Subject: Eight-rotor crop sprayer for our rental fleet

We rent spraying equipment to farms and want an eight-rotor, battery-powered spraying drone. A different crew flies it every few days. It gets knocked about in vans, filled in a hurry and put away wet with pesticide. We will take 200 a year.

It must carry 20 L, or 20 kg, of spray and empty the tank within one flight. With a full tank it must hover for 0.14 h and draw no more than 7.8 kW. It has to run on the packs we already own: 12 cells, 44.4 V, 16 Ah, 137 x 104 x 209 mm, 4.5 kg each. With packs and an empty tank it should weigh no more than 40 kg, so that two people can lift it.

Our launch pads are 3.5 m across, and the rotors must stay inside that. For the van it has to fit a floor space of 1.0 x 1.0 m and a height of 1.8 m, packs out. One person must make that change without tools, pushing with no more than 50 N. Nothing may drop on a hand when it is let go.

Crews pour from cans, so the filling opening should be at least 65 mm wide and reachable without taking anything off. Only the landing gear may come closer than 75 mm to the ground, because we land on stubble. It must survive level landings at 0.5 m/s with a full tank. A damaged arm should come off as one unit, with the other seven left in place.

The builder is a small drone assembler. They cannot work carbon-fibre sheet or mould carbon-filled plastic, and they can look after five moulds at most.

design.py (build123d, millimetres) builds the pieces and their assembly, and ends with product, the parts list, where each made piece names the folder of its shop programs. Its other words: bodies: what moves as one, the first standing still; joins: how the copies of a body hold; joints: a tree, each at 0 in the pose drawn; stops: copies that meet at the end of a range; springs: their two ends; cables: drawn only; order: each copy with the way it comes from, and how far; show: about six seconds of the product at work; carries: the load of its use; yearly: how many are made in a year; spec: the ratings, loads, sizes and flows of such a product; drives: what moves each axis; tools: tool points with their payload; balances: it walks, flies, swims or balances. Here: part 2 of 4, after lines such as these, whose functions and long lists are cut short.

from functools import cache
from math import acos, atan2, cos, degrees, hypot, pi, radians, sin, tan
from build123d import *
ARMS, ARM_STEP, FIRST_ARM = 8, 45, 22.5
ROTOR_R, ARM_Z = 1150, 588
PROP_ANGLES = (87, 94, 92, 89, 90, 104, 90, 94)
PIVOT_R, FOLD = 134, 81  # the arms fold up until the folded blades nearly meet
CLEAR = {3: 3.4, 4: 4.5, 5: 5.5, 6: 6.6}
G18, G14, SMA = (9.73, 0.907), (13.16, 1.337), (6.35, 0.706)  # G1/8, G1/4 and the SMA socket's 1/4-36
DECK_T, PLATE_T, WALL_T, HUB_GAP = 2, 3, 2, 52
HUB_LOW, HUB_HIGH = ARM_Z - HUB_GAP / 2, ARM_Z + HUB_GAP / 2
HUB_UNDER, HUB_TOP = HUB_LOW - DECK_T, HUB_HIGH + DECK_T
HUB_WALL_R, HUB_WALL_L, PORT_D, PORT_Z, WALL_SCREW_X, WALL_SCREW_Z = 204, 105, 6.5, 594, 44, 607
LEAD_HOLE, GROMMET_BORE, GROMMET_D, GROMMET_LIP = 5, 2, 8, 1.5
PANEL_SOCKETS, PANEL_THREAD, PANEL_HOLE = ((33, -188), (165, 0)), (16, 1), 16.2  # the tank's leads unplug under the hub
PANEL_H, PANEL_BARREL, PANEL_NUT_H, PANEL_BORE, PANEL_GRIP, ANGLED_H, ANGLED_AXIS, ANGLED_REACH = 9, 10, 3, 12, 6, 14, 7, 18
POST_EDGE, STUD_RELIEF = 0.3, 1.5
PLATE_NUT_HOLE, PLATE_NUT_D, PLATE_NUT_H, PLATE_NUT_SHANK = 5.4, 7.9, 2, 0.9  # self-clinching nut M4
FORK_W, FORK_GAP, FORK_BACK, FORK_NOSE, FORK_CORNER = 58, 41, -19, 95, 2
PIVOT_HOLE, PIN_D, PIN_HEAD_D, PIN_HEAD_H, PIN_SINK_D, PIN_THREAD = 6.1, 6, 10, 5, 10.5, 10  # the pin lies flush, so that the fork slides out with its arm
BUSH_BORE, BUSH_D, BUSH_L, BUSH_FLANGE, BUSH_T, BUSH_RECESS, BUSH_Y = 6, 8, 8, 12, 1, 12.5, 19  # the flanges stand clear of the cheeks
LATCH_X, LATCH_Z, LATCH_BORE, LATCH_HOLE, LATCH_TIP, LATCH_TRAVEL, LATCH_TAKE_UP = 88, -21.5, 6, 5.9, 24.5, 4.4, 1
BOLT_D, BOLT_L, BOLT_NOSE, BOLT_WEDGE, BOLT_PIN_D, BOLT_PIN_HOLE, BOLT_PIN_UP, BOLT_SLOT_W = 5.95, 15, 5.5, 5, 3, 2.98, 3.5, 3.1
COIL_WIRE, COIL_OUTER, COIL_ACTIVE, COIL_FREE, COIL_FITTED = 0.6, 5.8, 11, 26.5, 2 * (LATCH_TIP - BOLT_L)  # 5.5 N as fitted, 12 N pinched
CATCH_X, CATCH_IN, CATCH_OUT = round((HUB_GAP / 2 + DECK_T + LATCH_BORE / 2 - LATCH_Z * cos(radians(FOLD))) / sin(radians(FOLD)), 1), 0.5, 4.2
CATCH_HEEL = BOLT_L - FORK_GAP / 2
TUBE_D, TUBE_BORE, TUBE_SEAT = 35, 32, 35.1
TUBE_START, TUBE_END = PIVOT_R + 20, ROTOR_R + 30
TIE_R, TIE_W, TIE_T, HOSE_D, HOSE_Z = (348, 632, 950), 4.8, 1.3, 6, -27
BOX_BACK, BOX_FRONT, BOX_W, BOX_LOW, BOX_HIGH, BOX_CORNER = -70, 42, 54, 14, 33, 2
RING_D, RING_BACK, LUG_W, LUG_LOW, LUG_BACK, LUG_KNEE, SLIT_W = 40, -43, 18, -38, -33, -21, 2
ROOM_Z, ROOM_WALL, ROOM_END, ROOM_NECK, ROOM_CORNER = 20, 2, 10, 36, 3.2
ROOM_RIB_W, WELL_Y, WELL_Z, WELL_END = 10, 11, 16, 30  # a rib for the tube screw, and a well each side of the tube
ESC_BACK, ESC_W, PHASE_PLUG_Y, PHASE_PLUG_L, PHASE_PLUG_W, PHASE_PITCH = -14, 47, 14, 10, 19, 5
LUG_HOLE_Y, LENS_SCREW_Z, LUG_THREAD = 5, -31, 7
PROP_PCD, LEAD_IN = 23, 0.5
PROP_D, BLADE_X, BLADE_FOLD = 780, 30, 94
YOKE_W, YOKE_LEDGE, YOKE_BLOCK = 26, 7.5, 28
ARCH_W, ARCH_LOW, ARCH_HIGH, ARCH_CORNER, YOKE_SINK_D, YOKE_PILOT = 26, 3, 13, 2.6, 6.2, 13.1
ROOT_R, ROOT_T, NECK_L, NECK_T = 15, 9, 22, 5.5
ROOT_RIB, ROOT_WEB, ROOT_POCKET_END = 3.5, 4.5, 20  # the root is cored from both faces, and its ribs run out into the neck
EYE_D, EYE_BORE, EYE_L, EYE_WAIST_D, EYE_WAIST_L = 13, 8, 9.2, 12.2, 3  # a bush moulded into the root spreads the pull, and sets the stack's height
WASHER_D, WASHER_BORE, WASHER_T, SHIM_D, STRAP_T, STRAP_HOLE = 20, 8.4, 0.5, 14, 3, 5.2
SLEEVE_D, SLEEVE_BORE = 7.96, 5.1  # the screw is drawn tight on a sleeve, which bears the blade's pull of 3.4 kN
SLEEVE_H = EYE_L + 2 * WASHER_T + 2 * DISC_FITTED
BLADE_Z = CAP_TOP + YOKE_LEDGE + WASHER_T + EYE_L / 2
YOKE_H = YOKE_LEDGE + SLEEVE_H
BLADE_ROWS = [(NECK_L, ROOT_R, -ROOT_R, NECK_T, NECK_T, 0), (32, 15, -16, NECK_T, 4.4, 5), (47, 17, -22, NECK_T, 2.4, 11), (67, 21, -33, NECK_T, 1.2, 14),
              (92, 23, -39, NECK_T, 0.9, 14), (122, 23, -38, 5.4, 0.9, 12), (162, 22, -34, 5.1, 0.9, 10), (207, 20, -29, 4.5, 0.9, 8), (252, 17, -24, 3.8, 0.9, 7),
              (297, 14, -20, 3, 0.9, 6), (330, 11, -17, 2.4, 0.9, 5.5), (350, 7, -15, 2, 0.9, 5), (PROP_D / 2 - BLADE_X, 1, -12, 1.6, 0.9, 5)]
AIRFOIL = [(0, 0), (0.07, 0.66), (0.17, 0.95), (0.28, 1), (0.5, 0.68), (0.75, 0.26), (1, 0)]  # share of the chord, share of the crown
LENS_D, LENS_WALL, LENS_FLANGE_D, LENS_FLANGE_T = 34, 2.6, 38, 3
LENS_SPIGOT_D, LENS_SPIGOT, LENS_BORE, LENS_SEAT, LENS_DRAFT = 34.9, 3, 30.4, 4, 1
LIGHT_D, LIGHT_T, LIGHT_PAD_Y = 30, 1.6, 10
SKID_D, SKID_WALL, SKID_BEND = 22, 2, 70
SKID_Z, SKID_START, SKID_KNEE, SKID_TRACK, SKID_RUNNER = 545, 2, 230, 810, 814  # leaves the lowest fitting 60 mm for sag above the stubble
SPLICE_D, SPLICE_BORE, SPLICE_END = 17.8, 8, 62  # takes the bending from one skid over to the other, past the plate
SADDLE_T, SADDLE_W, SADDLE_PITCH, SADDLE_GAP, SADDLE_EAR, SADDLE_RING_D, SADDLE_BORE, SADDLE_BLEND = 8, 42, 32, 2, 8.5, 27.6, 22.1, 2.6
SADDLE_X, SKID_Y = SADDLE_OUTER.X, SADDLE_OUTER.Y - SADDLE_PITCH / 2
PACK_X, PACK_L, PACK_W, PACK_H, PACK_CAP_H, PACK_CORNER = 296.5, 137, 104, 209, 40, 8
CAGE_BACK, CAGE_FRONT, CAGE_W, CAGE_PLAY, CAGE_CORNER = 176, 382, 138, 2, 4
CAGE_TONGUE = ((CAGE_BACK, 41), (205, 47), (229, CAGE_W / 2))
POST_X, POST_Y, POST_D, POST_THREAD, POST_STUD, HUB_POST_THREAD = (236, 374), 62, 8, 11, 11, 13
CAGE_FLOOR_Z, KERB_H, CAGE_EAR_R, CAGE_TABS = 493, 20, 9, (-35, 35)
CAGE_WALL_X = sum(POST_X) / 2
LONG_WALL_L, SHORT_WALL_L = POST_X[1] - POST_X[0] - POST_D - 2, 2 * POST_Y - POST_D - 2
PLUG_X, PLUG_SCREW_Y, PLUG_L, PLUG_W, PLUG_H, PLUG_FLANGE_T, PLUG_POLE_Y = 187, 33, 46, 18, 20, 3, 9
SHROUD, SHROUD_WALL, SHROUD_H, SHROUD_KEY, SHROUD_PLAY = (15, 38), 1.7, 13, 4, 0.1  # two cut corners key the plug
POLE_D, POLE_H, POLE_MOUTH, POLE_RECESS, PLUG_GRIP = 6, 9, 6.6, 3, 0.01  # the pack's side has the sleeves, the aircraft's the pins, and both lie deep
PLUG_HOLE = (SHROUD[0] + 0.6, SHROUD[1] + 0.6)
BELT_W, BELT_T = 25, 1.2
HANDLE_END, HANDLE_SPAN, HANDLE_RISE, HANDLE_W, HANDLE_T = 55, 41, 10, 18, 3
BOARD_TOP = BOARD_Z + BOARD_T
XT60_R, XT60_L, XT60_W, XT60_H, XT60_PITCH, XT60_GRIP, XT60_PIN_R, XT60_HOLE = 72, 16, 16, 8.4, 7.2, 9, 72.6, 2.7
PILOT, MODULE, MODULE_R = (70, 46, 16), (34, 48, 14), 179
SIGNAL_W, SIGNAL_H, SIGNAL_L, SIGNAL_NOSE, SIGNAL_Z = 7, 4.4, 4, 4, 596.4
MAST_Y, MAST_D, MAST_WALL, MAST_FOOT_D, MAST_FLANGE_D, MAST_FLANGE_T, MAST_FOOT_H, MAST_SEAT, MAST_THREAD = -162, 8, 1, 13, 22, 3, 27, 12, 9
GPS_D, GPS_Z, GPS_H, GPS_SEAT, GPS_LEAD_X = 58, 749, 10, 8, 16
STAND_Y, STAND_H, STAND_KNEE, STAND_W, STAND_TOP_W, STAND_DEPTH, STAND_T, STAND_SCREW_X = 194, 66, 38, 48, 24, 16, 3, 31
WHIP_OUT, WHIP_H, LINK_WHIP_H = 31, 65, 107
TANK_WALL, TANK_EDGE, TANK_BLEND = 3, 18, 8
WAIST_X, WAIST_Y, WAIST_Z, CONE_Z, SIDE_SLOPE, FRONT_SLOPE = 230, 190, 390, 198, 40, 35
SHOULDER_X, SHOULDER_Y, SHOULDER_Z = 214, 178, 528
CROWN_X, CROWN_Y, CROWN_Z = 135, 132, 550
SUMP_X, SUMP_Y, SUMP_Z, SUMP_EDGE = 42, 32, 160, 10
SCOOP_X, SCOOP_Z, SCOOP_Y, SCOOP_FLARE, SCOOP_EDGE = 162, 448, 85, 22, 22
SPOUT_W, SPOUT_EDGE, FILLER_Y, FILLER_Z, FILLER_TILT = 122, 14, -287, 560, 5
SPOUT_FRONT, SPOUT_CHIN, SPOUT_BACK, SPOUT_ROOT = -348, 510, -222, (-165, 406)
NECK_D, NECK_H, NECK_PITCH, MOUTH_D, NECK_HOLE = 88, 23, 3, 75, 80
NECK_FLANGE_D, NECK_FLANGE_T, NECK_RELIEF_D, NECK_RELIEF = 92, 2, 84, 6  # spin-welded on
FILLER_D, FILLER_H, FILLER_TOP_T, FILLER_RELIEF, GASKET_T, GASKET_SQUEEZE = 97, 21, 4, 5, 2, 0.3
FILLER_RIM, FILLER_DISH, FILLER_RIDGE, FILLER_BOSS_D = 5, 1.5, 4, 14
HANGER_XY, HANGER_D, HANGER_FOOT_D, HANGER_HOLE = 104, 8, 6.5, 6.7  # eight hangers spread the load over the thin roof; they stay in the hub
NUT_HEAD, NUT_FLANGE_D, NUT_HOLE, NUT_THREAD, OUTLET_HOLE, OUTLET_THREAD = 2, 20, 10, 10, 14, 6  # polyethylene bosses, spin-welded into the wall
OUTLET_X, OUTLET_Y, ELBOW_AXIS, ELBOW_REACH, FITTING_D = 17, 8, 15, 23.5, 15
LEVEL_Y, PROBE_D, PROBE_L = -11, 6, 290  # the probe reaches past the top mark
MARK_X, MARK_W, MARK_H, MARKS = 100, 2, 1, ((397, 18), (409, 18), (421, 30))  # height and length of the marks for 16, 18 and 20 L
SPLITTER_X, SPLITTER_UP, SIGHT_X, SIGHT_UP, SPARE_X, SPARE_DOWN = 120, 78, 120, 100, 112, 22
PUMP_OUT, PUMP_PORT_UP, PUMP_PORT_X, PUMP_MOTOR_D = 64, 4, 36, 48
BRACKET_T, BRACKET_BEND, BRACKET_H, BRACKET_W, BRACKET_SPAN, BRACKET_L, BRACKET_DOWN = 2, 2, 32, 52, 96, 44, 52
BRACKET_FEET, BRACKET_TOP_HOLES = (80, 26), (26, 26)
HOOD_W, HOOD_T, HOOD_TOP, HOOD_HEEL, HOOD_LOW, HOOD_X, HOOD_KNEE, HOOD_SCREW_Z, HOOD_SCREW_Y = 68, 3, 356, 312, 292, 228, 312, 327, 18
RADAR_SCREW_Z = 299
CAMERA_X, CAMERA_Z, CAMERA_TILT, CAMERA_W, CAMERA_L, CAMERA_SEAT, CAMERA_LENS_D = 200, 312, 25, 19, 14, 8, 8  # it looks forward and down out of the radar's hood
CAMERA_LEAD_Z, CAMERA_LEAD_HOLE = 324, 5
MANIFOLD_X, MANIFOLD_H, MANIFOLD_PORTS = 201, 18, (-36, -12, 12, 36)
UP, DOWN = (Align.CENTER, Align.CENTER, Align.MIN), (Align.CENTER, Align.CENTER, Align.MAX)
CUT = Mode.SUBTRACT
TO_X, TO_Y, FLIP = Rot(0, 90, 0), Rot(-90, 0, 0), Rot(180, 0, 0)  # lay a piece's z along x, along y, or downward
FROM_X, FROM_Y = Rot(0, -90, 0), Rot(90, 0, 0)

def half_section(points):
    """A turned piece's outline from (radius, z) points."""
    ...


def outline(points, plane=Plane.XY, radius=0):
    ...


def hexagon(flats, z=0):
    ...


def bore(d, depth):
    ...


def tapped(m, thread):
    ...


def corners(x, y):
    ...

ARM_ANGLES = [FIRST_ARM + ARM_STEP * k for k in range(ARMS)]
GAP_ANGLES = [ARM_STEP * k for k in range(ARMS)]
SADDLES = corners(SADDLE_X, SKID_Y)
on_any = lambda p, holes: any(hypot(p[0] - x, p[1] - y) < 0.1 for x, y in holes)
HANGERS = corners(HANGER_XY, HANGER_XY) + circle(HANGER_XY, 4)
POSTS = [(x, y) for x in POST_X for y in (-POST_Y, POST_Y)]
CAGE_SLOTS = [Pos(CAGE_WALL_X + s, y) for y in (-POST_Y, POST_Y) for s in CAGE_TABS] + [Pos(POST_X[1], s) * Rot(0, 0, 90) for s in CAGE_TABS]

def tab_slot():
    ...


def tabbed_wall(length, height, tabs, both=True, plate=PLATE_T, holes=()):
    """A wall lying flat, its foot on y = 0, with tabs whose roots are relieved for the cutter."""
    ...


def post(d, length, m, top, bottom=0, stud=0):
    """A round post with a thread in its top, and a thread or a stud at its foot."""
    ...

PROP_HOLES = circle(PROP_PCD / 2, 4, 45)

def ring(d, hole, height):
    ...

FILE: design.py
PHASE_PLUG = Pos(ESC_BACK, PHASE_PLUG_Y, ROOM_Z) * Rot(0, 0, 180)


def make_speed_controller():
    with BuildPart() as esc:
        with Locations((ESC_BACK, 0, 0)):
            Box(WELL_END - ESC_BACK, ESC_W, XT60_H + 2, align=(Align.MIN, Align.CENTER, Align.MIN))  # potted power stage
        with Locations((WELL_END, 0, 7)):
            Box(8, 33, 1.6, align=(Align.MIN, Align.CENTER, Align.MIN))  # terminals over the leads' way
        extrude(Pos(0, 0, -ROOM_Z) * PHASE_PLUG * keyed_nose(0, PHASE_PLUG_W, XT60_H), amount=7.5, dir=(1, 0, 0), mode=CUT)
    return esc.part


# Propeller

def yoke_plan():
    with BuildSketch() as plan:
        SlotCenterToCenter(2 * BLADE_X, YOKE_W)
    return plan.sketch


def yoke_arch():
    w = ARCH_W / 2
    return outline([(-w - 3, ARCH_LOW), (w + 3, ARCH_LOW), (w / 3, ARCH_HIGH), (-w / 3, ARCH_HIGH)], Plane.XZ, ARCH_CORNER)


def make_propeller_hub():
    with BuildPart() as hub:
        extrude(yoke_plan(), amount=YOKE_LEDGE)
        Box(YOKE_BLOCK, YOKE_W, YOKE_H, align=UP)
        extrude(yoke_arch(), amount=YOKE_W, both=True, mode=CUT)
        with Locations((0, 0, YOKE_H)):
            bore(YOKE_PILOT, YOKE_H)
        with Locations(*[(x, y, YOKE_H) for x, y in PROP_HOLES]):
            bore(CLEAR[3], YOKE_H)
            bore(YOKE_SINK_D, YOKE_H - ARCH_LOW)
        with Locations((BLADE_X, 0, YOKE_LEDGE), (-BLADE_X, 0, YOKE_LEDGE)):
            bore(5, YOKE_LEDGE)
    return hub.part


def make_propeller_strap():
    with BuildPart() as strap:
        with BuildSketch():
            SlotCenterToCenter(2 * BLADE_X, YOKE_W)
            with Locations(*PROP_HOLES):
                Circle(YOKE_SINK_D / 2, mode=CUT)  # the propeller comes off whole
            with Locations((BLADE_X, 0), (-BLADE_X, 0)):
                Circle(STRAP_HOLE / 2, mode=CUT)
        extrude(amount=STRAP_T)
    return strap.part


def make_blade_sleeve():
    return ring(SLEEVE_D, SLEEVE_BORE, SLEEVE_H)


def make_blade_bush():
    r, waist = EYE_D / 2, EYE_WAIST_D / 2
    side = [(EYE_BORE / 2, EYE_L / 2), (r, EYE_L / 2), (r, EYE_WAIST_L / 2), (waist, EYE_WAIST_L / 2)]
    with BuildPart() as bush:
        revolve(half_section(side + [(x, -z) for x, z in reversed(side)]), Axis.Z)
    return bush.part


def blade_section(row, hand):
    """A flat-bottomed airfoil with a land at both edges; hand 1 leads with +y."""
    x, lead, trail, thick, land, pitch = row

    def point(share, height):
        y = lead + (trail - lead) * share
        return x, hand * y, y * tan(radians(pitch)) + height

    upper = [point(share, land / 2 + (thick - land) * crown) for share, crown in AIRFOIL]
    with BuildLine() as edges:
        Spline(*upper)
        Polyline(upper[-1], point(1, -land / 2), point(0, -land / 2), upper[0])
    return Face(Wire(edges.edges()))


def root_plan(radius, end):
    with BuildSketch() as plan:
        Circle(radius)
        Rectangle(end, 2 * radius, align=(Align.MIN, Align.CENTER))
    return plan.sketch


def blade(hand):
    collar = EYE_D / 2 + ROOT_RIB
    side = [(-ROOT_R, ROOT_T / 2), (collar, ROOT_T / 2), (NECK_L, NECK_T / 2)]
    with BuildPart() as piece:
        extrude(outline(side + [(x, -z) for x, z in reversed(side)], Plane.XZ), amount=ROOT_R, both=True)
        extrude(root_plan(ROOT_R, NECK_L), amount=ROOT_T, both=True, mode=Mode.INTERSECT)
        for face in (1, -1):
            with BuildSketch(Plane.XY.offset(face * ROOT_WEB / 2)) as pocket:
                add(root_plan(ROOT_R - ROOT_RIB, ROOT_POCKET_END))
                fillet(pocket.vertices().group_by(Axis.X)[-1], ROOT_RIB)
                Circle(collar, mode=CUT)
            extrude(amount=face * ROOT_T, mode=CUT)
        Hole(EYE_WAIST_D / 2)
        add(make_blade_bush(), mode=CUT)
        loft([blade_section(row, hand) for row in BLADE_ROWS])
    return piece.part


def make_ccw_blade():
    return blade(1)


def make_cw_blade():
    return blade(-1)


# Tip light: z points out along the arm, x downward

def make_tip_lens():
    lean, stop = tan(radians(LENS_DRAFT)), ROTOR_R + BOX_FRONT - TUBE_END
    outer, inner, spigot, seat = LENS_D / 2, LENS_D / 2 - LENS_WALL, LENS_SPIGOT_D / 2, LENS_BORE / 2
    with BuildPart() as lens:
        with BuildSketch(Plane.XZ):
            with BuildLine():
                Polyline((inner, LENS_SEAT), (seat, LENS_SEAT), (seat + (LENS_SEAT + stop) * lean, -stop), (spigot - stop * lean, -stop), (spigot, 0),
                         (LENS_FLANGE_D / 2, 0), (LENS_FLANGE_D / 2, LENS_FLANGE_T), (outer, LENS_FLANGE_T), (outer, LENS_SEAT))
                CenterArc((0, LENS_SEAT), outer, 0, 90)
                Line((0, LENS_SEAT + outer), (0, LENS_SEAT + inner))
                CenterArc((0, LENS_SEAT), inner, 0, 90)
            make_face()
        revolve(axis=Axis.Z)
        # the lower half of the spigot stops the tube; the leads rise past the upper
        extrude(outline([(0, -LENS_SPIGOT), (1, -stop), (-LENS_D, -stop), (-LENS_D, -LENS_SPIGOT)], Plane.XZ), amount=LENS_D, both=True, mode=CUT)
        with BuildSketch():
            with Locations((-LUG_LOW, 0)):
                RectangleRounded(-LUG_LOW - outer + 4, LUG_W + 4, 3, align=(Align.MAX, Align.CENTER))
            Circle(outer, mode=CUT)
            with Locations((-LENS_SCREW_Z, LUG_HOLE_Y)):
                Circle(CLEAR[3] / 2, mode=CUT)
        extrude(amount=LENS_FLANGE_T)
    return lens.part


def make_light_board():
    with BuildPart() as board:
        Cylinder(LIGHT_D / 2, LIGHT_T, align=UP)
    return board.part


# Skids

def skid_corners():
    front = [(SKID_START, -SKID_Y, SKID_Z), (SKID_KNEE, -SKID_Y, SKID_Z), (SKID_TRACK / 2, -SKID_RUNNER / 2, SKID_D / 2)]
    return front + [(x, -y, z) for x, y, z in reversed(front)]


def make_skid():
    with BuildPart() as skid:
        with BuildLine() as centre:
            rounded_path(skid_corners(), SKID_BEND)
        with BuildSketch(Plane(skid_corners()[0], z_dir=(1, 0, 0))):
            Circle(SKID_D / 2)
            Circle(SKID_D / 2 - SKID_WALL, mode=CUT)
        sweep(path=centre.wire())
    return skid.part


def bends(points, radius):
    """For each corner of a path in space: where its arc starts, its middle and its end."""
    points = [Vector(p) for p in points]
    for before, corner, after in zip(points, points[1:], points[2:]):
        a, b = (before - corner).normalized(), (after - corner).normalized()
        half = radians(a.get_angle(b)) / 2
        if half < pi / 2 - 0.01:
            yield corner + a * (radius / tan(half)), corner + (a + b).normalized() * (radius / sin(half) - radius), corner + b * (radius / tan(half))


def rounded_path(points, radius):
    last = points[0]
    for start, middle, end in bends(points, radius):
        Line(last, start)
        ThreePointArc(start, middle, end)
        last = end
    Line(last, points[-1])


def splice_side():
    """From one tip to the collar that lies between the two tubes."""
    r = SPLICE_D / 2
    return [(r - 1, SPLICE_END), (r, SPLICE_END - 1), (r, SKID_START), (SKID_D / 2, SKID_START)]


def make_skid_splice():
    side = [(SPLICE_BORE / 2, SPLICE_END), *splice_side()]
    with BuildPart() as splice:
        revolve(half_section(side + [(r, -z) for r, z in reversed(side)]), Axis.Z)
    return splice.part


def make_skid_clamp():
    """Lying flat about the tube's axis, its back toward +y; the screw on the +x side draws the slit shut."""
    with BuildPart() as clamp:
        with BuildSketch() as flat:
            with Locations((0, -SADDLE_EAR)):
                RectangleRounded(SADDLE_W, HUB_UNDER - SKID_Z + SADDLE_EAR, 1, align=(Align.CENTER, Align.MIN))
            Circle(SADDLE_RING_D / 2)
            fillet(flat.vertices().filter_by(lambda v: abs(v.X) < SADDLE_RING_D / 2 and abs(v.Y + SADDLE_EAR) < 0.01), SADDLE_BLEND)
            Circle(SADDLE_BORE / 2, mode=CUT)
            Rectangle(SADDLE_W, SADDLE_GAP, align=(Align.MIN, Align.CENTER), mode=CUT)
        extrude(amount=SADDLE_T / 2, both=True)
        with Locations(*[Pos(x, 0) * TO_Y for x in (-SADDLE_PITCH / 2, SADDLE_PITCH / 2)]):
            Hole(CLEAR[4] / 2)
    return clamp.part


# Pack cages, at their distance from the hub's axis

def make_cage_frame():
    side = [*CAGE_TONGUE, (CAGE_FRONT, CAGE_W / 2)]
    with BuildPart() as frame:
        with BuildSketch():
            add(outline([(x, -y) for x, y in side] + side[::-1], radius=CAGE_CORNER))
            with Locations((PACK_X, 0)):
                RectangleRounded(PACK_L + 2 * CAGE_PLAY, PACK_W + 2 * CAGE_PLAY, PACK_CORNER, mode=CUT)
            with Locations((PLUG_X, 0)):
                RectangleRounded(*PLUG_HOLE, 3, mode=CUT)
            with Locations(*POSTS, (PLUG_X, PLUG_SCREW_Y), (PLUG_X, -PLUG_SCREW_Y)):
                Circle(CLEAR[4] / 2, mode=CUT)
            with Locations(*CAGE_SLOTS):
                tab_slot()
        extrude(amount=PLATE_T)
    return frame.part


def make_cage_floor():
    with BuildPart() as floor:
        with BuildSketch() as plan:
            with Locations((CAGE_WALL_X, 0)):
                Rectangle(POST_X[1] - POST_X[0] + 10, 2 * POST_Y + 10)
            with Locations(*POSTS):
                Circle(CAGE_EAR_R)
            fillet(plan.vertices().filter_by(lambda v: abs(abs(v.Y) - POST_Y - 5) < 0.01 or abs(abs(v.X - CAGE_WALL_X) - (POST_X[1] - POST_X[0]) / 2 - 5) < 0.01), CAGE_CORNER)
            with Locations(*POSTS):
                Circle(CLEAR[4] / 2, mode=CUT)
            with Locations(*CAGE_SLOTS):
                tab_slot()
            with Locations(*[(PACK_X, side * (PACK_W / 2 + 1.5)) for side in (-1, 1)]):
                SlotCenterToCenter(BELT_W + 1, 3, mode=CUT)
            with Locations(*[(PACK_X + side * 37, 0) for side in (-1, 1)]):
                RectangleRounded(32, 76, 8, mode=CUT)
        extrude(amount=PLATE_T)
    return floor.part


CAGE_GAP = HUB_TOP - HUB_UNDER
LOWER_POST_H = HUB_UNDER - PLATE_T - CAGE_FLOOR_Z


def make_long_cage_wall():
    return tabbed_wall(LONG_WALL_L, CAGE_GAP, CAGE_TABS)


def make_short_cage_wall():
    return tabbed_wall(SHORT_WALL_L, CAGE_GAP, CAGE_TABS)


def make_long_kerb():
    return tabbed_wall(LONG_WALL_L, KERB_H, CAGE_TABS, both=False)


def make_short_kerb():
    return tabbed_wall(SHORT_WALL_L, KERB_H, CAGE_TABS, both=False)


def make_upper_cage_post():
    return post(POST_D, CAGE_GAP, 4, POST_THREAD, stud=POST_STUD)


def make_lower_cage_post():
    return post(POST_D, LOWER_POST_H, 4, POST_THREAD, POST_THREAD)


def make_pack():
    body = PACK_H - PACK_CAP_H
    with BuildPart() as pack:
        with BuildSketch():
            RectangleRounded(PACK_L - 3, PACK_W - 3, PACK_CORNER)
        extrude(amount=body)
        with BuildSketch(Plane.XY.offset(body)):
            RectangleRounded(PACK_L, PACK_W, PACK_CORNER)
        extrude(amount=PACK_CAP_H)
        chamfer(pack.faces().sort_by(Axis.Z)[-1].edges(), 4)
        with Locations((0, -PACK_W / 2, body + 17)):
            Box(92, 3, 20, mode=CUT)  # label recess
        with Locations((PACK_L / 2, 0, body - 16)):
            Box(6, 64, 14)  # charge gauge
        with Locations(*[(PACK_L / 2 + 3, y, body - 16) for y in range(-24, 25, 12)]):
            Box(2, 7, 6, mode=CUT)  # its lamps
        with BuildSketch(Plane.XY.offset(body + 4)):
            RectangleRounded(PACK_L + 2, PACK_W + 2, PACK_CORNER)
            RectangleRounded(PACK_L - 1.6, PACK_W - 1.6, PACK_CORNER - 0.8, mode=CUT)
        extrude(amount=1, mode=CUT)  # the lid's seam
        with BuildSketch(Plane.XY.offset(PACK_H)):
            with GridLocations(76, 64, 2, 2):
                RectangleRounded(42, 22, 5)
        extrude(amount=-1.5, mode=CUT)  # panels in the lid
        with Locations(Pos(PACK_L / 2, -20, body + 22) * TO_X):
            Cylinder(5, 3)  # push button
        with Locations((52, 0, PACK_H), (-52, 0, PACK_H)):
            Box(18, 30, 5, align=UP)  # handle anchors
        with Locations((0, 0, PACK_H)):
            Box(2 * HANDLE_END, HANDLE_W, HANDLE_T, align=UP, mode=CUT)
    return pack.part


def make_pack_handle():
    with BuildPart() as handle:
        with BuildSketch(Plane.XZ):
            with BuildLine():
                for z in (0, HANDLE_T):
                    ThreePointArc((-HANDLE_SPAN, z), (0, z + HANDLE_RISE), (HANDLE_SPAN, z))
                for side in (-1, 1):
                    Polyline((side * HANDLE_SPAN, 0), (side * HANDLE_END, 0), (side * HANDLE_END, HANDLE_T), (side * HANDLE_SPAN, HANDLE_T))
            make_face()
        extrude(amount=HANDLE_W / 2, both=True)
    return handle.part


def make_pack_strap():
    w = PACK_W / 2
    loop = lambda t: [(-w - t, -PLATE_T - t), (w + t, -PLATE_T - t), (w + t, PACK_H - 4 + t / 2), (w - 4 + t / 2, PACK_H + t), (4 - w - t / 2, PACK_H + t), (-w - t, PACK_H - 4 + t / 2)]
    with BuildPart() as strap:
        extrude(outline(loop(BELT_T), Plane.YZ), amount=BELT_W / 2, both=True)
        extrude(outline(loop(0), Plane.YZ), amount=BELT_W, both=True, mode=CUT)
        with Locations((0, w + 2, 148)):
            Box(BELT_W + 6, 4, 20)  # buckle
    return strap.part


def shroud_room(play=0):
    w, l = (size / 2 - SHROUD_WALL - play for size in SHROUD)
    return outline([(-w, -l), (w, -l), (w, l - SHROUD_KEY), (w - SHROUD_KEY, l), (SHROUD_KEY - w, l), (-w, l - SHROUD_KEY)], radius=1)


POLES = [(0, PLUG_POLE_Y), (0, -PLUG_POLE_Y)]


def make_pack_socket():
    """Its flange lies under the deck, at z = 0, so that the deck lifts off over it."""
    with BuildPart() as socket:
        with BuildSketch():
            RectangleRounded(PLUG_W + 2, 2 * PLUG_SCREW_Y + 12, 6)
            with Locations((0, PLUG_SCREW_Y), (0, -PLUG_SCREW_Y)):
                Circle(CLEAR[4] / 2, mode=CUT)
        extrude(amount=-PLUG_FLANGE_T)
        with BuildSketch():
            RectangleRounded(*SHROUD, 3)
        extrude(amount=SHROUD_H)
        extrude(shroud_room(), amount=SHROUD_H, mode=CUT)
        with Locations(*POLES):
            Cylinder(POLE_D / 2, POLE_H, align=UP)
    return socket.part


def make_pack_plug():
    with BuildPart() as plug:
        extrude(outline([(-PLUG_W / 2, -PLUG_L / 2), (PLUG_W / 2, -PLUG_L / 2), (PLUG_W / 2, PLUG_L / 2 - 5), (PLUG_W / 2 - 5, PLUG_L / 2), (-PLUG_W / 2, PLUG_L / 2)], radius=2), amount=PLUG_H)
        extrude(shroud_room(SHROUD_PLAY), amount=LEAD_IN - SHROUD_H)
        with Locations(*[Pos(x, y, LEAD_IN - SHROUD_H) * FLIP for x, y in POLES]):
            bore(POLE_D - 2 * PLUG_GRIP, POLE_H + 1)
            bore(POLE_MOUTH, POLE_RECESS)
    return plug.part


# Avionics

def make_xt60_socket():
    with BuildPart() as socket:
        Box(XT60_L, XT60_W, XT60_H, align=(Align.MIN, Align.CENTER, Align.MIN))
        extrude(keyed_nose(XT60_L, XT60_W, XT60_H), amount=-7.5, dir=(1, 0, 0), mode=CUT)
    return socket.part


def keyed_nose(x, width, height, grip=0):
    """Across a plug that stands on z = 0: one side's corners are cut."""
    wall, cut = height / 8, height / 4
    w, low, high = width / 2 - wall + grip, wall - grip, height - wall + grip
    return outline([(-w, low), (w - cut, low), (w, low + cut), (w, high - cut), (w - cut, high), (-w, high)], Plane.YZ.offset(x))


def keyed_plug(length, width, height, nose):
    """It is pushed in toward -x."""
    with BuildPart() as plug:
        Box(length, width, height, align=(Align.MIN, Align.CENTER, Align.MIN))
        extrude(keyed_nose(0, width, height, PLUG_GRIP), amount=-nose, dir=(1, 0, 0))
    return plug.part


def make_panel_socket():
    """Its flange lies on the lower plate, at z = 0; a rib in the barrel keys the plug."""
    with BuildPart() as socket:
        Cylinder(11, 3, align=UP)
        Cylinder(7, PANEL_H, align=UP)
        Cylinder(PANEL_THREAD[0] / 2, PANEL_BARREL, align=DOWN)
        extrude(Pos(0, 0, -PANEL_BARREL) * panel_nose(), amount=PANEL_GRIP + LEAD_IN, mode=CUT)
    return socket.part


def panel_nose(grip=0):
    with BuildSketch() as nose:
        Circle(PANEL_BORE / 2 + grip)
        with Locations((PANEL_BORE / 2, 0)):
            Rectangle(3, 2, mode=CUT)
    return nose.sketch


def make_panel_plug():
    """Right-angled; the leads leave toward +x."""
    with BuildPart() as plug:
        Cylinder(9, ANGLED_H, align=DOWN)
        with Locations(Pos(0, 0, -ANGLED_AXIS) * TO_X):
            Cylinder(6, ANGLED_REACH, align=UP)
        extrude(panel_nose(PLUG_GRIP), amount=PANEL_GRIP)
    return plug.part


def cased_module(size):
    with BuildPart() as module:
        Box(*size, align=UP)
        fillet(module.edges().filter_by(Axis.Z), 3)
        chamfer(module.faces().sort_by(Axis.Z)[-1].edges(), 1)
    return module.part


# The flight controller's sockets, x pointing out of each
PILOT_PORTS = {name: Rot(0, 0, angle) * Pos(PILOT[angle % 180 == 0] / 2, aside, SIGNAL_Z) for name, (angle, aside) in {
    0: (0, 12), 1: (90, -10), 2: (90, 10), 3: (180, -12), 4: (180, 12), 5: (270, -15), 6: (270, 15), 7: (0, -12),
    "radar": (0, 0), "receiver": (90, -18), "rtk": (90, 0), "supply": (90, 18), "tank": (270, -6), "satellite": (270, 6)}.items()}
SIGNAL_PLUGS = [port * Pos(0, 0, -SIGNAL_H / 2) for port in PILOT_PORTS.values()]


def make_flight_controller():
    with BuildPart() as pilot:
        with Locations(Pos(0, 0, BOARD_TOP) * Rot(0, 0, 90)):
            add(cased_module(PILOT))
        for plug in SIGNAL_PLUGS:
            extrude(plug * keyed_nose(0, SIGNAL_W, SIGNAL_H), amount=SIGNAL_NOSE + LEAD_IN, both=True, mode=CUT)
    return pilot.part


def make_camera():
    with BuildPart() as camera:
        Box(CAMERA_W, CAMERA_W, CAMERA_L, align=DOWN)
        Cylinder(CAMERA_LENS_D / 2, CAMERA_SEAT + 1, align=UP)
    return camera.part


def make_mast_foot():
    with BuildPart() as foot:
        r, flange = MAST_FOOT_D / 2, MAST_FLANGE_D / 2
        revolve(half_section([(0, 0), (flange, 0), (flange, MAST_FLANGE_T), (r, MAST_FLANGE_T), (r, MAST_FOOT_H - 1), (r - 1, MAST_FOOT_H), (0, MAST_FOOT_H)]), Axis.Z)
        with Locations((0, 0, MAST_FOOT_H)):
            bore(MAST_D + 0.1, MAST_SEAT)
        with Locations(FLIP):
            tapped(4, MAST_THREAD)
    return foot.part


MAST_Z = HUB_TOP + MAST_FOOT_H - MAST_SEAT


def make_mast():
    return ring(MAST_D, MAST_D - 2 * MAST_WALL, GPS_Z - MAST_Z)


def make_satellite_antenna():
    with BuildPart() as antenna:
        Cylinder(GPS_D / 2, GPS_H, align=UP)
        fillet(antenna.edges().sort_by(Axis.Z)[-1], 5)
        chamfer(antenna.faces().sort_by(Axis.Z)[0].edges(), 3)
        Cylinder(MAST_FOOT_D / 2, GPS_SEAT, align=DOWN)
        bore(MAST_D + 0.1, GPS_SEAT)
    return antenna.part


def make_antenna_stand():
    w, top, t, foot = STAND_W / 2, STAND_TOP_W / 2, STAND_T, STAND_SCREW_X + 6
    side = [(top, STAND_H), (w, STAND_KNEE), (w, t), (foot, t), (foot, 0), (w - t, 0), (w - t, STAND_KNEE - 0.6), (top - 2, STAND_H - t)]
    with BuildPart() as stand:
        extrude(outline(side + [(-x, z) for x, z in reversed(side)], Plane.XZ, 1), amount=STAND_DEPTH / 2, both=True)
        with Locations((0, 0, STAND_H)):
            bore(PORT_D, t)
        with Locations((STAND_SCREW_X, 0, t), (-STAND_SCREW_X, 0, t)):
            bore(CLEAR[3], t)
    return stand.part


def make_stub_antenna():
    with BuildPart() as antenna:
        revolve(half_section([(0, -9), (SMA[0] / 2, -9), (SMA[0] / 2, 0), (16, 0), (19, 3), (19, 9), (11, 12), (11, 17), (9.5, 18), (9.5, 48), (8.5, 49), (0, 49)]), Axis.Z)
    return antenna.part


def whip(d, height):
    """A right-angled whip on an SMA bulkhead; z goes out through the wall, -x is up."""
    with BuildPart() as antenna:
        Cylinder(SMA[0] / 2, 8, align=DOWN)
        extrude(hexagon(9), amount=6)
        Cylinder(3, WHIP_OUT, align=UP)
        with Locations(Pos(4, 0, WHIP_OUT) * FROM_X):
            Cylinder(d / 2, height + 4, align=UP)
        fillet(antenna.edges().filter_by(GeomType.CIRCLE).sort_by(Axis.X)[0], d / 3)
    return antenna.part


# Tank and plumbing

FILLER = Pos(0, FILLER_Y, FILLER_Z) * Rot(FILLER_TILT, 0, 0)
UPPER_LEAN = degrees(atan2(WAIST_Y - SHOULDER_Y, SHOULDER_Z - WAIST_Z))
# Frames on the tank's faces, at the waist: z points out of the face, y up along it
FRONT_CONE = Pos(0, -WAIST_Y, WAIST_Z) * Rot(90 + FRONT_SLOPE, 0, 0)
FRONT_FACE = Pos(0, -WAIST_Y, WAIST_Z) * Rot(90 - UPPER_LEAN, 0, 0)
REAR_FACE = Rot(0, 0, 180) * FRONT_FACE
SIDE_CONE = Rot(0, 0, 90) * Pos(0, -WAIST_X, WAIST_Z) * Rot(90 + SIDE_SLOPE, 0, 0)
BRACKET = FRONT_CONE * Pos(0, -BRACKET_DOWN)
BRACKET_SEATS = [BRACKET * Pos(x, y) for x, y in corners(BRACKET_FEET[0] / 2, BRACKET_FEET[1] / 2)]
SPLITTER_SEATS = [FRONT_FACE * Pos(x, SPLITTER_UP) for x in (SPLITTER_X, -SPLITTER_X)]
HOOD_SEATS = [SIDE_CONE * Pos(y, (HOOD_SCREW_Z - WAIST_Z) / cos(radians(SIDE_SLOPE))) for y in (-HOOD_SCREW_Y, HOOD_SCREW_Y)]
SPARE_SEATS = [FRONT_CONE * Pos(x, -SPARE_DOWN) for x in (SPARE_X, -SPARE_X)]
TANK_NUTS = BRACKET_SEATS + SPLITTER_SEATS + HOOD_SEATS + SPARE_SEATS + [Pos(x, y, CROWN_Z) for x, y in HANGERS]
TANK_PORTS = [Pos(-OUTLET_X, OUTLET_Y, SUMP_Z) * FLIP * Rot(0, 0, 180), Pos(OUTLET_X, OUTLET_Y, SUMP_Z) * FLIP, REAR_FACE * Pos(-SIGHT_X, SIGHT_UP) * Rot(0, 0, -90)]
LEVEL_SEAT = Pos(0, LEVEL_Y, SUMP_Z) * FLIP
PORT_SEATS = TANK_PORTS + [LEVEL_SEAT]
CAMERA = Pos(CAMERA_X, -HOOD_W / 2, CAMERA_Z) * Rot(90 + CAMERA_TILT, 0, 0) * Pos(0, 0, -CAMERA_SEAT)


def level(z, x, y):
    return outline(corners(x, y), Plane.XY.offset(z))


def rounded_loft(sections, radius, inset):
    with BuildPart() as block:
        loft(sections, ruled=True)
        if inset:
            offset(amount=-inset, kind=Kind.INTERSECTION)
        fillet(block.edges(), radius - inset)
    return block.part


def seam(builder):
    """The sharp edges of a body whose other edges are all rounded."""
    normals = {}
    for face in builder.faces():
        for edge in face.edges():
            normals.setdefault(edge, []).append(face.normal_at(edge @ 0.5))
    return [edge for edge, pair in normals.items() if len(pair) == 2 and pair[0].get_angle(pair[1]) > 3]

@cache
def tank_body(inset=0):
    """The tank's outside, or with an inset the room within."""
    drop, tilt = WAIST_Z - CONE_Z, tan(radians(FILLER_TILT))
    cone = level(CONE_Z, WAIST_X - drop * tan(radians(SIDE_SLOPE)), WAIST_Y - drop * tan(radians(FRONT_SLOPE)))
    flare = SCOOP_Y + (CROWN_Z + 40 - SCOOP_Z) * tan(radians(SCOOP_FLARE))
    scoop = [(-SCOOP_Y, SCOOP_Z), (SCOOP_Y, SCOOP_Z), (flare, CROWN_Z + 40), (-flare, CROWN_Z + 40)]
    spout = [(SPOUT_ROOT[0], SPOUT_ROOT[1] - 20), (SPOUT_FRONT, SPOUT_CHIN), (SPOUT_FRONT, FILLER_Z + (SPOUT_FRONT - FILLER_Y) * tilt),
             (SPOUT_BACK, FILLER_Z + (SPOUT_BACK - FILLER_Y) * tilt), (SPOUT_BACK + 46, SHOULDER_Z - 34), (SPOUT_ROOT[0] + 25, SHOULDER_Z - 34)]
    with BuildPart() as tank:
        add(rounded_loft([cone, level(WAIST_Z, WAIST_X, WAIST_Y), level(SHOULDER_Z, SHOULDER_X, SHOULDER_Y)], TANK_EDGE, inset))
        for side in (1, -1):
            add(rounded_loft([outline(scoop, Plane.YZ.offset(side * x)) for x in (SCOOP_X, WAIST_X + 40)], SCOOP_EDGE, -inset), mode=CUT)
        fillet(seam(tank), TANK_BLEND - inset)
        add(rounded_loft([level(SHOULDER_Z - 30, CROWN_X + 4, CROWN_Y + 4), level(CROWN_Z, CROWN_X, CROWN_Y)], SUMP_EDGE, inset))
        add(rounded_loft([level(SUMP_Z, SUMP_X, SUMP_Y), level(CONE_Z + 30, SUMP_X + 3, SUMP_Y + 3)], SUMP_EDGE, inset))
        add(rounded_loft([outline(spout, Plane.YZ.offset(x)) for x in (-SPOUT_W / 2, SPOUT_W / 2)], SPOUT_EDGE, inset))
        fillet(seam(tank), TANK_BLEND + inset)
    return tank.part


def marked_tank():
    with BuildPart() as tank:
        add(tank_body())
        for z, length in MARKS:
            with Locations(FRONT_FACE * Pos(MARK_X, (z - WAIST_Z) / cos(radians(UPPER_LEAN)))):
                Box(length, MARK_W, 2 * MARK_H)
    return tank.part


TANK_HOLES = ((NECK_HOLE, [FILLER]), (NUT_HOLE, TANK_NUTS), (OUTLET_HOLE, PORT_SEATS))


def make_tank():
    with BuildPart() as tank:
        add(marked_tank())
        add(tank_body(TANK_WALL), mode=CUT)
        for d, seats in TANK_HOLES:
            with Locations(*seats):
                Cylinder(d / 2, 4 * TANK_WALL, mode=CUT)
    return tank.part


def neck_outside():
    r, relief, lead = NECK_D / 2, NECK_RELIEF_D / 2, (NECK_D - NECK_RELIEF_D) / 2
    return [(r - lead, NECK_H), (r, NECK_H - lead), (r, NECK_FLANGE_T + NECK_RELIEF), (relief, NECK_FLANGE_T + NECK_RELIEF), (relief, NECK_FLANGE_T),
            (NECK_FLANGE_D / 2, NECK_FLANGE_T), (NECK_FLANGE_D / 2, 0), (NECK_HOLE / 2 - 0.2, 0), (NECK_HOLE / 2 - 0.2, -TANK_WALL)]


def make_filler_neck():
    with BuildPart() as neck:
        revolve(half_section(neck_outside() + [(MOUTH_D / 2, -TANK_WALL), (MOUTH_D / 2, NECK_H)]), Axis.Z)
    return neck.part


def filler_section():
    r, ceiling = FILLER_D / 2, FILLER_H - FILLER_TOP_T
    thread, relief = NECK_D / 2, NECK_D / 2 + 0.5
    return [(0, FILLER_H), (r - 1.5, FILLER_H), (r, FILLER_H - 1.5), (r, 0), (thread, 0), (thread, ceiling - FILLER_RELIEF),
            (relief, ceiling - FILLER_RELIEF), (relief, ceiling), (0, ceiling)]


def filler_dishes():
    with BuildSketch(Plane.XY.offset(FILLER_H)) as dishes:
        Circle(FILLER_D / 2 - FILLER_RIM)
        Rectangle(FILLER_RIDGE, FILLER_D, mode=CUT)
        Circle(FILLER_BOSS_D / 2, mode=CUT)
        fillet(dishes.vertices().filter_by(lambda v: abs(abs(v.X) - FILLER_RIDGE / 2) < 0.01), FILLER_RIDGE + 0.5)
    return dishes.sketch


def make_filler_cap():
    with BuildPart() as cap:
        revolve(half_section(filler_section()), Axis.Z)
        extrude(filler_dishes(), amount=-FILLER_DISH, mode=CUT)
        with Locations((0, 0, FILLER_H)):
            bore(6, FILLER_TOP_T)  # for the breather
    return cap.part


HANGER_FOOT = HUB_LOW - CROWN_Z - NUT_HEAD


def make_tank_hanger():
    """Its shoulder lies on the lower plate, at z = 0, and the deck on its top."""
    way, foot, r = CLEAR[4] / 2, HANGER_FOOT_D / 2, HANGER_D / 2
    with BuildPart() as hanger:
        revolve(half_section([(way, -HANGER_FOOT), (foot - POST_EDGE, -HANGER_FOOT), (foot, POST_EDGE - HANGER_FOOT), (foot, 0), (r, 0), (r, HUB_GAP), (way, HUB_GAP)]), Axis.Z)
    return hanger.part


def make_cap_gasket():
    return ring(NECK_D + 0.8, MOUTH_D, GASKET_T)  # it lies behind the cap's thread


def make_breather():
    with BuildPart() as breather:
        extrude(hexagon(9), amount=2)
        Cylinder(3, 6, align=DOWN)
        Hole(1)
    return breather.part


def bracket_section():
    w, t, span = BRACKET_W / 2, BRACKET_T, BRACKET_SPAN / 2
    side = [(w - t, BRACKET_H - t), (w - t, 0), (span, 0), (span, t), (w, t), (w, BRACKET_H)]
    with BuildSketch(Plane.XZ) as section:
        with BuildLine():
            Polyline(*side, *[(-x, z) for x, z in reversed(side)], close=True)
        make_face()
        at = lambda *spots: section.vertices().filter_by(lambda v: on_any((abs(v.X), v.Y), spots))
        fillet(at(side[0], side[4]), BRACKET_BEND)
        fillet(at(side[1], side[5]), BRACKET_BEND + t)
    return section.sketch


def make_pump_bracket():
    with BuildPart() as bracket:
        extrude(bracket_section(), amount=BRACKET_L / 2, both=True)
        with Locations(*[p for w, l in (BRACKET_FEET, BRACKET_TOP_HOLES) for p in corners(w / 2, l / 2)]):
            Hole(CLEAR[4] / 2)
    return bracket.part


PUMP_FOOT, PUMP_PORT_Z = PUMP_OUT - NUT_HEAD - BRACKET_H, BRACKET_DOWN + PUMP_PORT_UP


def make_pump():
    """z runs up the shaft from the middle of the foot, which faces +y."""
    with BuildPart() as pump:
        revolve(half_section([(0, -38), (15, -38), (PUMP_MOTOR_D / 2, -30), (PUMP_MOTOR_D / 2, 14), (27, 18), (27, 26), (0, 26)]), Axis.Z)
        with BuildSketch(Plane.XY.offset(26)):
            RectangleRounded(2 * PUMP_PORT_X, 58, 16)
        extrude(amount=16)
        with BuildSketch(Plane.XY.offset(42)):
            RectangleRounded(54, 48, 12)
        extrude(amount=22)
        with Locations(*[(x, y, 42) for x, y in corners(29, 17)], (0, -26, 42)):
            Cylinder(2.7, 3, align=UP)  # head screws
        with Locations(Pos(0, 0, PUMP_PORT_Z) * TO_X):
            Cylinder(10, 2 * PUMP_PORT_X)
        with BuildSketch(Plane.XY.offset(64)):
            RectangleRounded(26, 30, 4)  # pressure switch
        extrude(amount=20)
        with Locations((0, PUMP_FOOT, 0)):
            Box(38, 16, 38, align=(Align.CENTER, Align.MAX, Align.CENTER))
        with Locations(*[Pos(x, PUMP_FOOT, z) * TO_Y for x, z in corners(BRACKET_TOP_HOLES[0] / 2, BRACKET_TOP_HOLES[1] / 2)]):
            bore(4, 8)
        with Locations(Pos(PUMP_PORT_X, 0, PUMP_PORT_Z) * TO_X, Pos(-PUMP_PORT_X, 0, PUMP_PORT_Z) * FROM_X):
            bore(G14[0], 10)
            bore(6, PUMP_PORT_X)
        with Locations((0, 0, 14)):
            bore(32, 42)
            bore(8.1, 52)
    return pump.part


def make_pump_rotor():
    with BuildPart() as rotor:
        revolve(half_section([(0, -45), (2, -45), (4, -42), (4, -27.9), (15.5, -27.9), (15.5, 13.9), (0, 13.9)]), Axis.Z)
    return rotor.part


def make_flow_meter():
    with BuildPart() as meter:
        Cylinder(G14[0] / 2, 8, align=DOWN)
        Cylinder(10, 38, align=UP)
        with Locations(Pos(0, 0, 20) * TO_Y):
            Cylinder(15, 28)
        with Locations((0, 0, 38)):
            bore(G14[0], 10)
            bore(6, 46)
    return meter.part


def brass_fitting(length):
    with BuildPart() as fitting:
        Cylinder(G14[0] / 2, 8, align=DOWN)
        extrude(hexagon(17), amount=7)
        Cylinder(FITTING_D / 2, length, align=UP)
        with Locations((0, 0, length)):
            bore(8, 12)
            bore(6, length + 8)
    return fitting.part


def make_collar(hose):
    return ring(hose + 5, hose, 2.5)


def make_elbow():
    with BuildPart() as elbow:
        Cylinder(G18[0] / 2, 6, align=DOWN)
        extrude(hexagon(13), amount=5)
        with Locations((0, 0, 5)):
            Cylinder(FITTING_D / 2, ELBOW_AXIS - 5 + FITTING_D / 2, align=UP)
        fillet(elbow.edges().sort_by(Axis.Z)[-1], 4)
        with Locations(Pos(0, 0, ELBOW_AXIS) * TO_X):
            Cylinder(FITTING_D / 2 - 0.5, ELBOW_REACH - 2.5, align=UP)
            Cylinder(4, ELBOW_REACH, align=UP, mode=CUT)
        with Locations((0, 0, ELBOW_AXIS)):
            bore(5.6, ELBOW_AXIS + 6)
    return elbow.part


TWIN_PORTS, TWIN_REACH = (30, 46), 16


def make_twin_elbow():
    with BuildPart() as twin:
        Cylinder(4 + PLUG_GRIP, 12 + 2.5, align=DOWN)
        Cylinder(4, 14, align=UP)
        with Locations((0, 0, 14)):
            Cylinder(FITTING_D / 2, TWIN_PORTS[1] - 14 + FITTING_D / 2 + 1, align=UP)
        with Locations(*[Pos(0, 0, z) * TO_X for z in TWIN_PORTS]):
            Cylinder(FITTING_D / 2 - 0.5, TWIN_REACH, align=UP)
            Cylinder(4, TWIN_REACH, align=UP, mode=CUT)
        with Locations((0, 0, TWIN_PORTS[1])):
            bore(5.6, TWIN_PORTS[1] + 15)
    return twin.part


SPLIT_T, SPLIT_PORT_X, SPLIT_TOP, SPLIT_FOOT = 14, 6, 14, -22


def make_splitter():
    with BuildPart() as splitter:
        extrude(outline([(-7.5, SPLIT_FOOT), (7.5, SPLIT_FOOT), (7.5, -10), (12.5, -2), (12.5, SPLIT_TOP), (-12.5, SPLIT_TOP), (-12.5, -2), (-7.5, -10)]), amount=SPLIT_T)
        chamfer(splitter.faces().sort_by(Axis.Z)[-1].edges(), 2)
        Hole(CLEAR[4] / 2)
        with Locations(*[Pos(x, SPLIT_TOP, SPLIT_T / 2) * TO_Y for x in (-SPLIT_PORT_X, SPLIT_PORT_X)]):
            bore(HOSE_D, 10)
        with Locations(Pos(0, SPLIT_FOOT, SPLIT_T / 2) * FROM_Y):
            bore(8, 12)
        with Locations((0, 0, SPLIT_T / 2)):
            Cylinder(6.8, 5, mode=CUT)  # the way round the screw's sleeve
            Box(5, -2 * SPLIT_FOOT, 5, align=(Align.CENTER, Align.MAX, Align.CENTER), mode=CUT)
            Box(2 * SPLIT_PORT_X + 4, 5, 4, align=(Align.CENTER, Align.MIN, Align.CENTER), mode=CUT)
        add(ring(CLEAR[4] + 2, CLEAR[4], SPLIT_T))
    return splitter.part


def make_manifold():
    with BuildPart() as manifold:
        with BuildSketch():
            with Locations(((PLUG_X + MANIFOLD_X) / 2, 0)):
                RectangleRounded(MANIFOLD_X - PLUG_X + 14, 2 * MANIFOLD_PORTS[-1] + 18, 5)
            with Locations((PLUG_X, PLUG_SCREW_Y), (PLUG_X, -PLUG_SCREW_Y)):
                Circle(CLEAR[4] / 2, mode=CUT)
        extrude(amount=-PLUG_FLANGE_T)
        with Locations((MANIFOLD_X, 0, 0)):
            Box(12, 2 * MANIFOLD_PORTS[-1] + 12, 9, align=DOWN)
        with Locations(*[Pos(MANIFOLD_X, y, -MANIFOLD_H) * FLIP for y in MANIFOLD_PORTS]):
            Cylinder(5.5, MANIFOLD_H, align=DOWN)
            bore(HOSE_D, 12)
        with Locations(Pos(MANIFOLD_X, 0, -5) * TO_Y):
            Cylinder(2.5, 2 * MANIFOLD_PORTS[-1] + 4, mode=CUT)  # gallery
    return manifold.part


NOZZLE_INLET, NOZZLE_AXIS = 16, 9


def make_nozzle():
    """z points down from the lug, x toward the hub."""
    with BuildPart() as nozzle:
        Cylinder(2, 5, align=DOWN)
        extrude(hexagon(9), amount=3)
        revolve(half_section([(0, 3), (5.5, 3), (5.5, 15), (4, 16), (4, 20), (3, 21), (0, 21)]), Axis.Z)
        with Locations(Pos(0, 0, NOZZLE_AXIS) * TO_X):
            Cylinder(5, NOZZLE_INLET - 2.5, align=UP)
            Cylinder(HOSE_D / 2, NOZZLE_INLET, align=UP, mode=CUT)
        with Locations((0, 0, 21)):
            bore(1, 21 - NOZZLE_AXIS)
            Box(1, 8, 1, align=DOWN, mode=CUT)  # the fan's slot
    return nozzle.part


def make_hose_tie():
    with BuildPart() as tie:
        with BuildSketch(Plane.YZ):
            Circle(TUBE_D / 2 + TIE_T)
            with Locations((0, HOSE_Z)):
                Circle(HOSE_D / 2 + TIE_T)
            with Locations((0, -TUBE_D / 2)):
                Rectangle(5, -HOSE_Z - TUBE_D / 2 + 9, align=(Align.CENTER, Align.MAX))
            Circle(TUBE_D / 2, mode=CUT)
            with Locations((0, HOSE_Z)):
                Circle(HOSE_D / 2, mode=CUT)
        extrude(amount=TIE_W / 2, both=True)
    return tie.part


def hood_section(inset):
    """The radar's hood from the front; its back stands off the tank's slope by the bosses' flanges."""
    slope = radians(SIDE_SLOPE)
    back = lambda z: WAIST_X - (WAIST_Z - z) * tan(slope) + (NUT_HEAD + inset) / cos(slope)
    low = HOOD_LOW - inset
    return [(back(HOOD_TOP - 2.2 * inset), HOOD_TOP - 2.2 * inset),
            (back(HOOD_HEEL - inset / 3), HOOD_HEEL - inset / 3), (back(HOOD_HEEL - inset / 3), low), (HOOD_X - inset, low), (HOOD_X - inset, HOOD_KNEE - inset / 3)]


RADAR_BACK, RADAR_FRONT = hood_section(HOOD_T)[2][0] + 0.3, HOOD_X - HOOD_T - 0.3
RADAR_X, RADAR_W, RADAR_LOW, RADAR_H, RADAR_LUG = (RADAR_BACK + RADAR_FRONT) / 2, HOOD_W - 2 * HOOD_T - 0.2, 288, 17, (247, 22, 11)


def make_radar_hood():
    with BuildPart() as hood:
        extrude(outline(hood_section(0), Plane.XZ, 1.5), amount=HOOD_W / 2, both=True)
        extrude(outline(hood_section(HOOD_T), Plane.XZ), amount=HOOD_W / 2 - HOOD_T, both=True, mode=CUT)
        with Locations((HOOD_X, 0, HOOD_LOW)):
            Box(4 * HOOD_T, RADAR_LUG[1] + 1, RADAR_LOW + RADAR_H - HOOD_LOW + 0.5, align=UP, mode=CUT)
        with Locations(*HOOD_SEATS):
            Cylinder(CLEAR[4] / 2, NUT_HEAD + HOOD_T + 1, align=UP, mode=CUT)
        with Locations(Pos(RADAR_X, 0, RADAR_SCREW_Z) * TO_Y):
            Cylinder(CLEAR[3] / 2, HOOD_W, mode=CUT)
        low, high = (tuple(spot(CAMERA, y=side * CAMERA_W / 2)[1:]) for side in (-1, 1))
        wedge = [low, high, (-HOOD_W / 2, high[1]), (-HOOD_W / 2, low[1])]
        extrude(outline(wedge, Plane.YZ.offset(CAMERA_X)), amount=CAMERA_W / 2, both=True)  # the camera's seat
        with Locations(CAMERA):
            Cylinder(CAMERA_LENS_D / 2 + 0.2, 2 * CAMERA_SEAT, align=UP, mode=CUT)
        with Locations(Pos(CAMERA_X, HOOD_W / 2, CAMERA_LEAD_Z) * TO_Y):
            bore(CAMERA_LEAD_HOLE, HOOD_T)
    return hood.part


def make_radar():
    with BuildPart() as radar:
        with Locations((RADAR_X, 0, RADAR_LOW)):
            Box(RADAR_FRONT - RADAR_BACK, RADAR_W, RADAR_H, align=UP)
        fillet(radar.edges().filter_by(Axis.Z), 4)
        with Locations((RADAR_LUG[0], 0, RADAR_LOW + RADAR_H)):
            Box(RADAR_LUG[0] - RADAR_FRONT, *RADAR_LUG[1:], align=(Align.MAX, Align.CENTER, Align.MAX))  # cable outlet
        with Locations(Pos(RADAR_X, RADAR_W / 2, RADAR_SCREW_Z) * TO_Y, Pos(RADAR_X, -RADAR_W / 2, RADAR_SCREW_Z) * FROM_Y):
            bore(3, 7)
    return radar.part


def make_level_sensor():
    with BuildPart() as sensor:
        extrude(hexagon(13), amount=5)
        Cylinder(6, 14, align=UP)
        Cylinder(G18[0] / 2, OUTLET_THREAD, align=DOWN)
        Cylinder(PROBE_D / 2, PROBE_L, align=DOWN)
    return sensor.part


# Standard parts

CAP_HEADS = {3: (5.5, 2.5), 4: (7, 3), 5: (8.5, 4), 6: (10, 5)}  # ISO 4762: head, key
BUTTON_HEADS = {3: (5.7, 1.65, 2), 4: (7.6, 2.2, 2.5), 5: (9.5, 2.75, 3), 6: (10.5, 3.3, 4)}  # ISO 7380: head, height, key
LOCK_NUT = (5.5, 2.4, 4)  # ISO 10511 M3: flats, hexagon, height


def screw(m, length, head, key, top):
    with BuildPart() as piece:
        revolve(half_section([(0, -length), (0.38 * m, -length), (m / 2, 0.12 * m - length), *head, (0, top)]), Axis.Z)
        extrude(hexagon(key, top), amount=-0.4 * m, mode=CUT)
    return piece.part


@cache
def cap_screw(m, length):
    d, key = CAP_HEADS[m]
    return screw(m, length, [(m / 2, 0), (d / 2, 0), (d / 2, 0.9 * m), (0.45 * d, m)], key, m)


@cache
def button_screw(m, length):
    d, h, key = BUTTON_HEADS[m]
    return screw(m, length, [(m / 2, 0), (d / 2, 0), (d / 2, 0.15 * h), (0.42 * d, 0.6 * h), (0.62 * key, h)], key, h)


def sunk_screw(length):
    return screw(4, length, [(2, -2.48), (4.48, 0)], 2.5, 0)  # ISO 10642 M4


def nut(thread, flats, height, collar=0):
    with BuildPart() as piece:
        extrude(hexagon(flats), amount=height)
        if collar:
            with Locations((0, 0, height)):
                Cone(0.47 * flats, 0.4 * flats, collar - height, align=UP)
        Hole(thread / 2)
    return piece.part


def make_plate_nut():
    with BuildPart() as piece:
        Cylinder(PLATE_NUT_D / 2, PLATE_NUT_H, align=UP)
        Cylinder(PLATE_NUT_HOLE / 2, PLATE_NUT_SHANK, align=DOWN)
        Hole(4 / 2)
    return piece.part


def tank_boss(thread, d, length, floor=0):
    # the brass insert that is moulded into it is drawn as one with it
    with BuildPart() as piece:
        Cylinder(NUT_FLANGE_D / 2, NUT_HEAD, align=UP)
        Cylinder(d / 2, length + floor - NUT_HEAD, align=DOWN)
        with Locations((0, 0, NUT_HEAD)):
            bore(thread, length)
    return piece.part


def dowel(length):
    with BuildPart() as pin:
        Cylinder(BOLT_PIN_D / 2, length, align=UP)
        chamfer(pin.edges().filter_by(GeomType.CIRCLE), POST_EDGE)
    return pin.part


def make_pivot_bush():
    with BuildPart() as bush:
        Cylinder(BUSH_FLANGE / 2, BUSH_T, align=UP)
        Cylinder(BUSH_D / 2, BUSH_L - BUSH_T, align=DOWN)
        Hole(BUSH_BORE / 2 + 0.02)
    return bush.part


def make_grommet():
    with BuildPart() as grommet:
        with Locations((0, 0, GROMMET_LIP / 2), (0, 0, -DECK_T - GROMMET_LIP / 2)):
            Cylinder(GROMMET_D / 2, GROMMET_LIP)
        fillet(grommet.edges(), 0.4 * GROMMET_LIP)
        Cylinder(LEAD_HOLE / 2, DECK_T, align=DOWN)
        Hole(GROMMET_BORE / 2)
        fillet(grommet.edges().filter_by(GeomType.CIRCLE).filter_by(lambda e: abs(e.radius - GROMMET_BORE / 2) < 0.01), 0.2 * GROMMET_LIP)
    return grommet.part


# Places

ARM = [Rot(0, 0, a) * Pos(0, 0, ARM_Z) for a in ARM_ANGLES]
HINGE = [arm * Pos(PIVOT_R) for arm in ARM]
TIP = [arm * Pos(ROTOR_R) for arm in ARM]
ROTOR = [tip * Rot(0, 0, a) for tip, a in zip(TIP, PROP_ANGLES)]
ROOTS = [rotor * Rot(0, 0, a) * Pos(BLADE_X, 0, BLADE_Z) for rotor in ROTOR for a in (0, 180)]
CHEEK = [(FROM_Y if k % 2 else TO_Y) * Pos(0, 0, FORK_W / 2) for k in range(ARMS)]  # the heads lie toward the diagonals
PIN = [hinge * cheek * Pos(0, 0, -PIN_HEAD_H) for hinge, cheek in zip(HINGE, CHEEK)]
# Latch bolts, two and the catch for each arm: z runs from the heel to the nose, x along the pin
BOLTS = [hinge * place for hinge in HINGE for place in (
    Pos(LATCH_X, COIL_FITTED / 2, LATCH_Z) * TO_Y, Pos(LATCH_X, -COIL_FITTED / 2, LATCH_Z) * FROM_Y, Pos(CATCH_X, CATCH_HEEL, LATCH_Z) * FROM_Y * Rot(0, 0, -90))]
LATCHES, CATCHES = [bolt for k, bolt in enumerate(BOLTS) if k % 3 < 2], BOLTS[2::3]
LIGHT = [tip * Pos(BOX_FRONT) * TO_X for tip in TIP]
NOZZLE = [tip * Pos(0, LUG_HOLE_Y, LUG_LOW) * Rot(0, 180, 0) for tip in TIP]
SIDES = [Rot(0, 0, 0), Rot(0, 0, 180)]
PACKS = [side * Pos(PACK_X, 0, CAGE_FLOOR_Z) for side in SIDES]
UPRIGHT = Rot(0, 0, 90) * Rot(90, 0, 0)  # stands a flat wall across x
WALL_PORTS = {a: Rot(0, 0, a) * Pos(HUB_WALL_R, 0, PORT_Z) * TO_X for a in GAP_ANGLES}
WHIP_ANGLES, LINK_ANGLE, FRONT_ANGLE, RECEIVER_ANGLE = (225, 315), 45, 270, 45
ANTENNA_ANGLES = (*WHIP_ANGLES, LINK_ANGLE)
BLANK_ANGLES = [a for a in GAP_ANGLES if a not in (*ANTENNA_ANGLES, FRONT_ANGLE)]
WALL_SCREWS = [Pos(x, -HUB_WALL_R, WALL_SCREW_Z) * FROM_Y for x in (-WALL_SCREW_X, WALL_SCREW_X)]
PANELS = [Pos(x, y, HUB_LOW) * Rot(0, 0, a) for (x, y), a in zip(PANEL_SOCKETS, (0, 90))]
CLAMP = [Pos(x, y, SKID_Z) * Rot(0, 0, 180 if y > 0 else 0) * UPRIGHT for x, y in SADDLES]  # slits toward the middle
CLAMP_UNDER = SKID_Z - SADDLE_EAR
PUMP = BRACKET * Pos(0, 0, PUMP_OUT) * TO_Y
INLET = PUMP * Pos(-PUMP_PORT_X, 0, PUMP_PORT_Z) * FROM_X
METER = PUMP * Pos(PUMP_PORT_X, 0, PUMP_PORT_Z) * TO_X
INLET_L, COUPLING_L = 17, 26
COUPLING = METER * Pos(0, 0, 38)
TWIN = COUPLING * Pos(0, 0, COUPLING_L + 2.5) * Rot(0, 0, 110)
TWIN_ENDS = [TWIN * Pos(TWIN_REACH, 0, z) * TO_X for z in TWIN_PORTS]
ON_NUT = Pos(0, 0, NUT_HEAD)
ELBOW_ENDS = [port * ON_NUT * Pos(ELBOW_REACH - 2.5, 0, ELBOW_AXIS) * TO_X for port in TANK_PORTS]
SPLIT_ENDS = [seat * ON_NUT * Pos(x, SPLIT_TOP, SPLIT_T / 2) * TO_Y for seat in SPLITTER_SEATS for x in (-SPLIT_PORT_X, SPLIT_PORT_X)]
CAP = FILLER * Pos(0, 0, NECK_H + GASKET_T - GASKET_SQUEEZE - FILLER_H + FILLER_TOP_T)
LEVEL = LEVEL_SEAT * ON_NUT
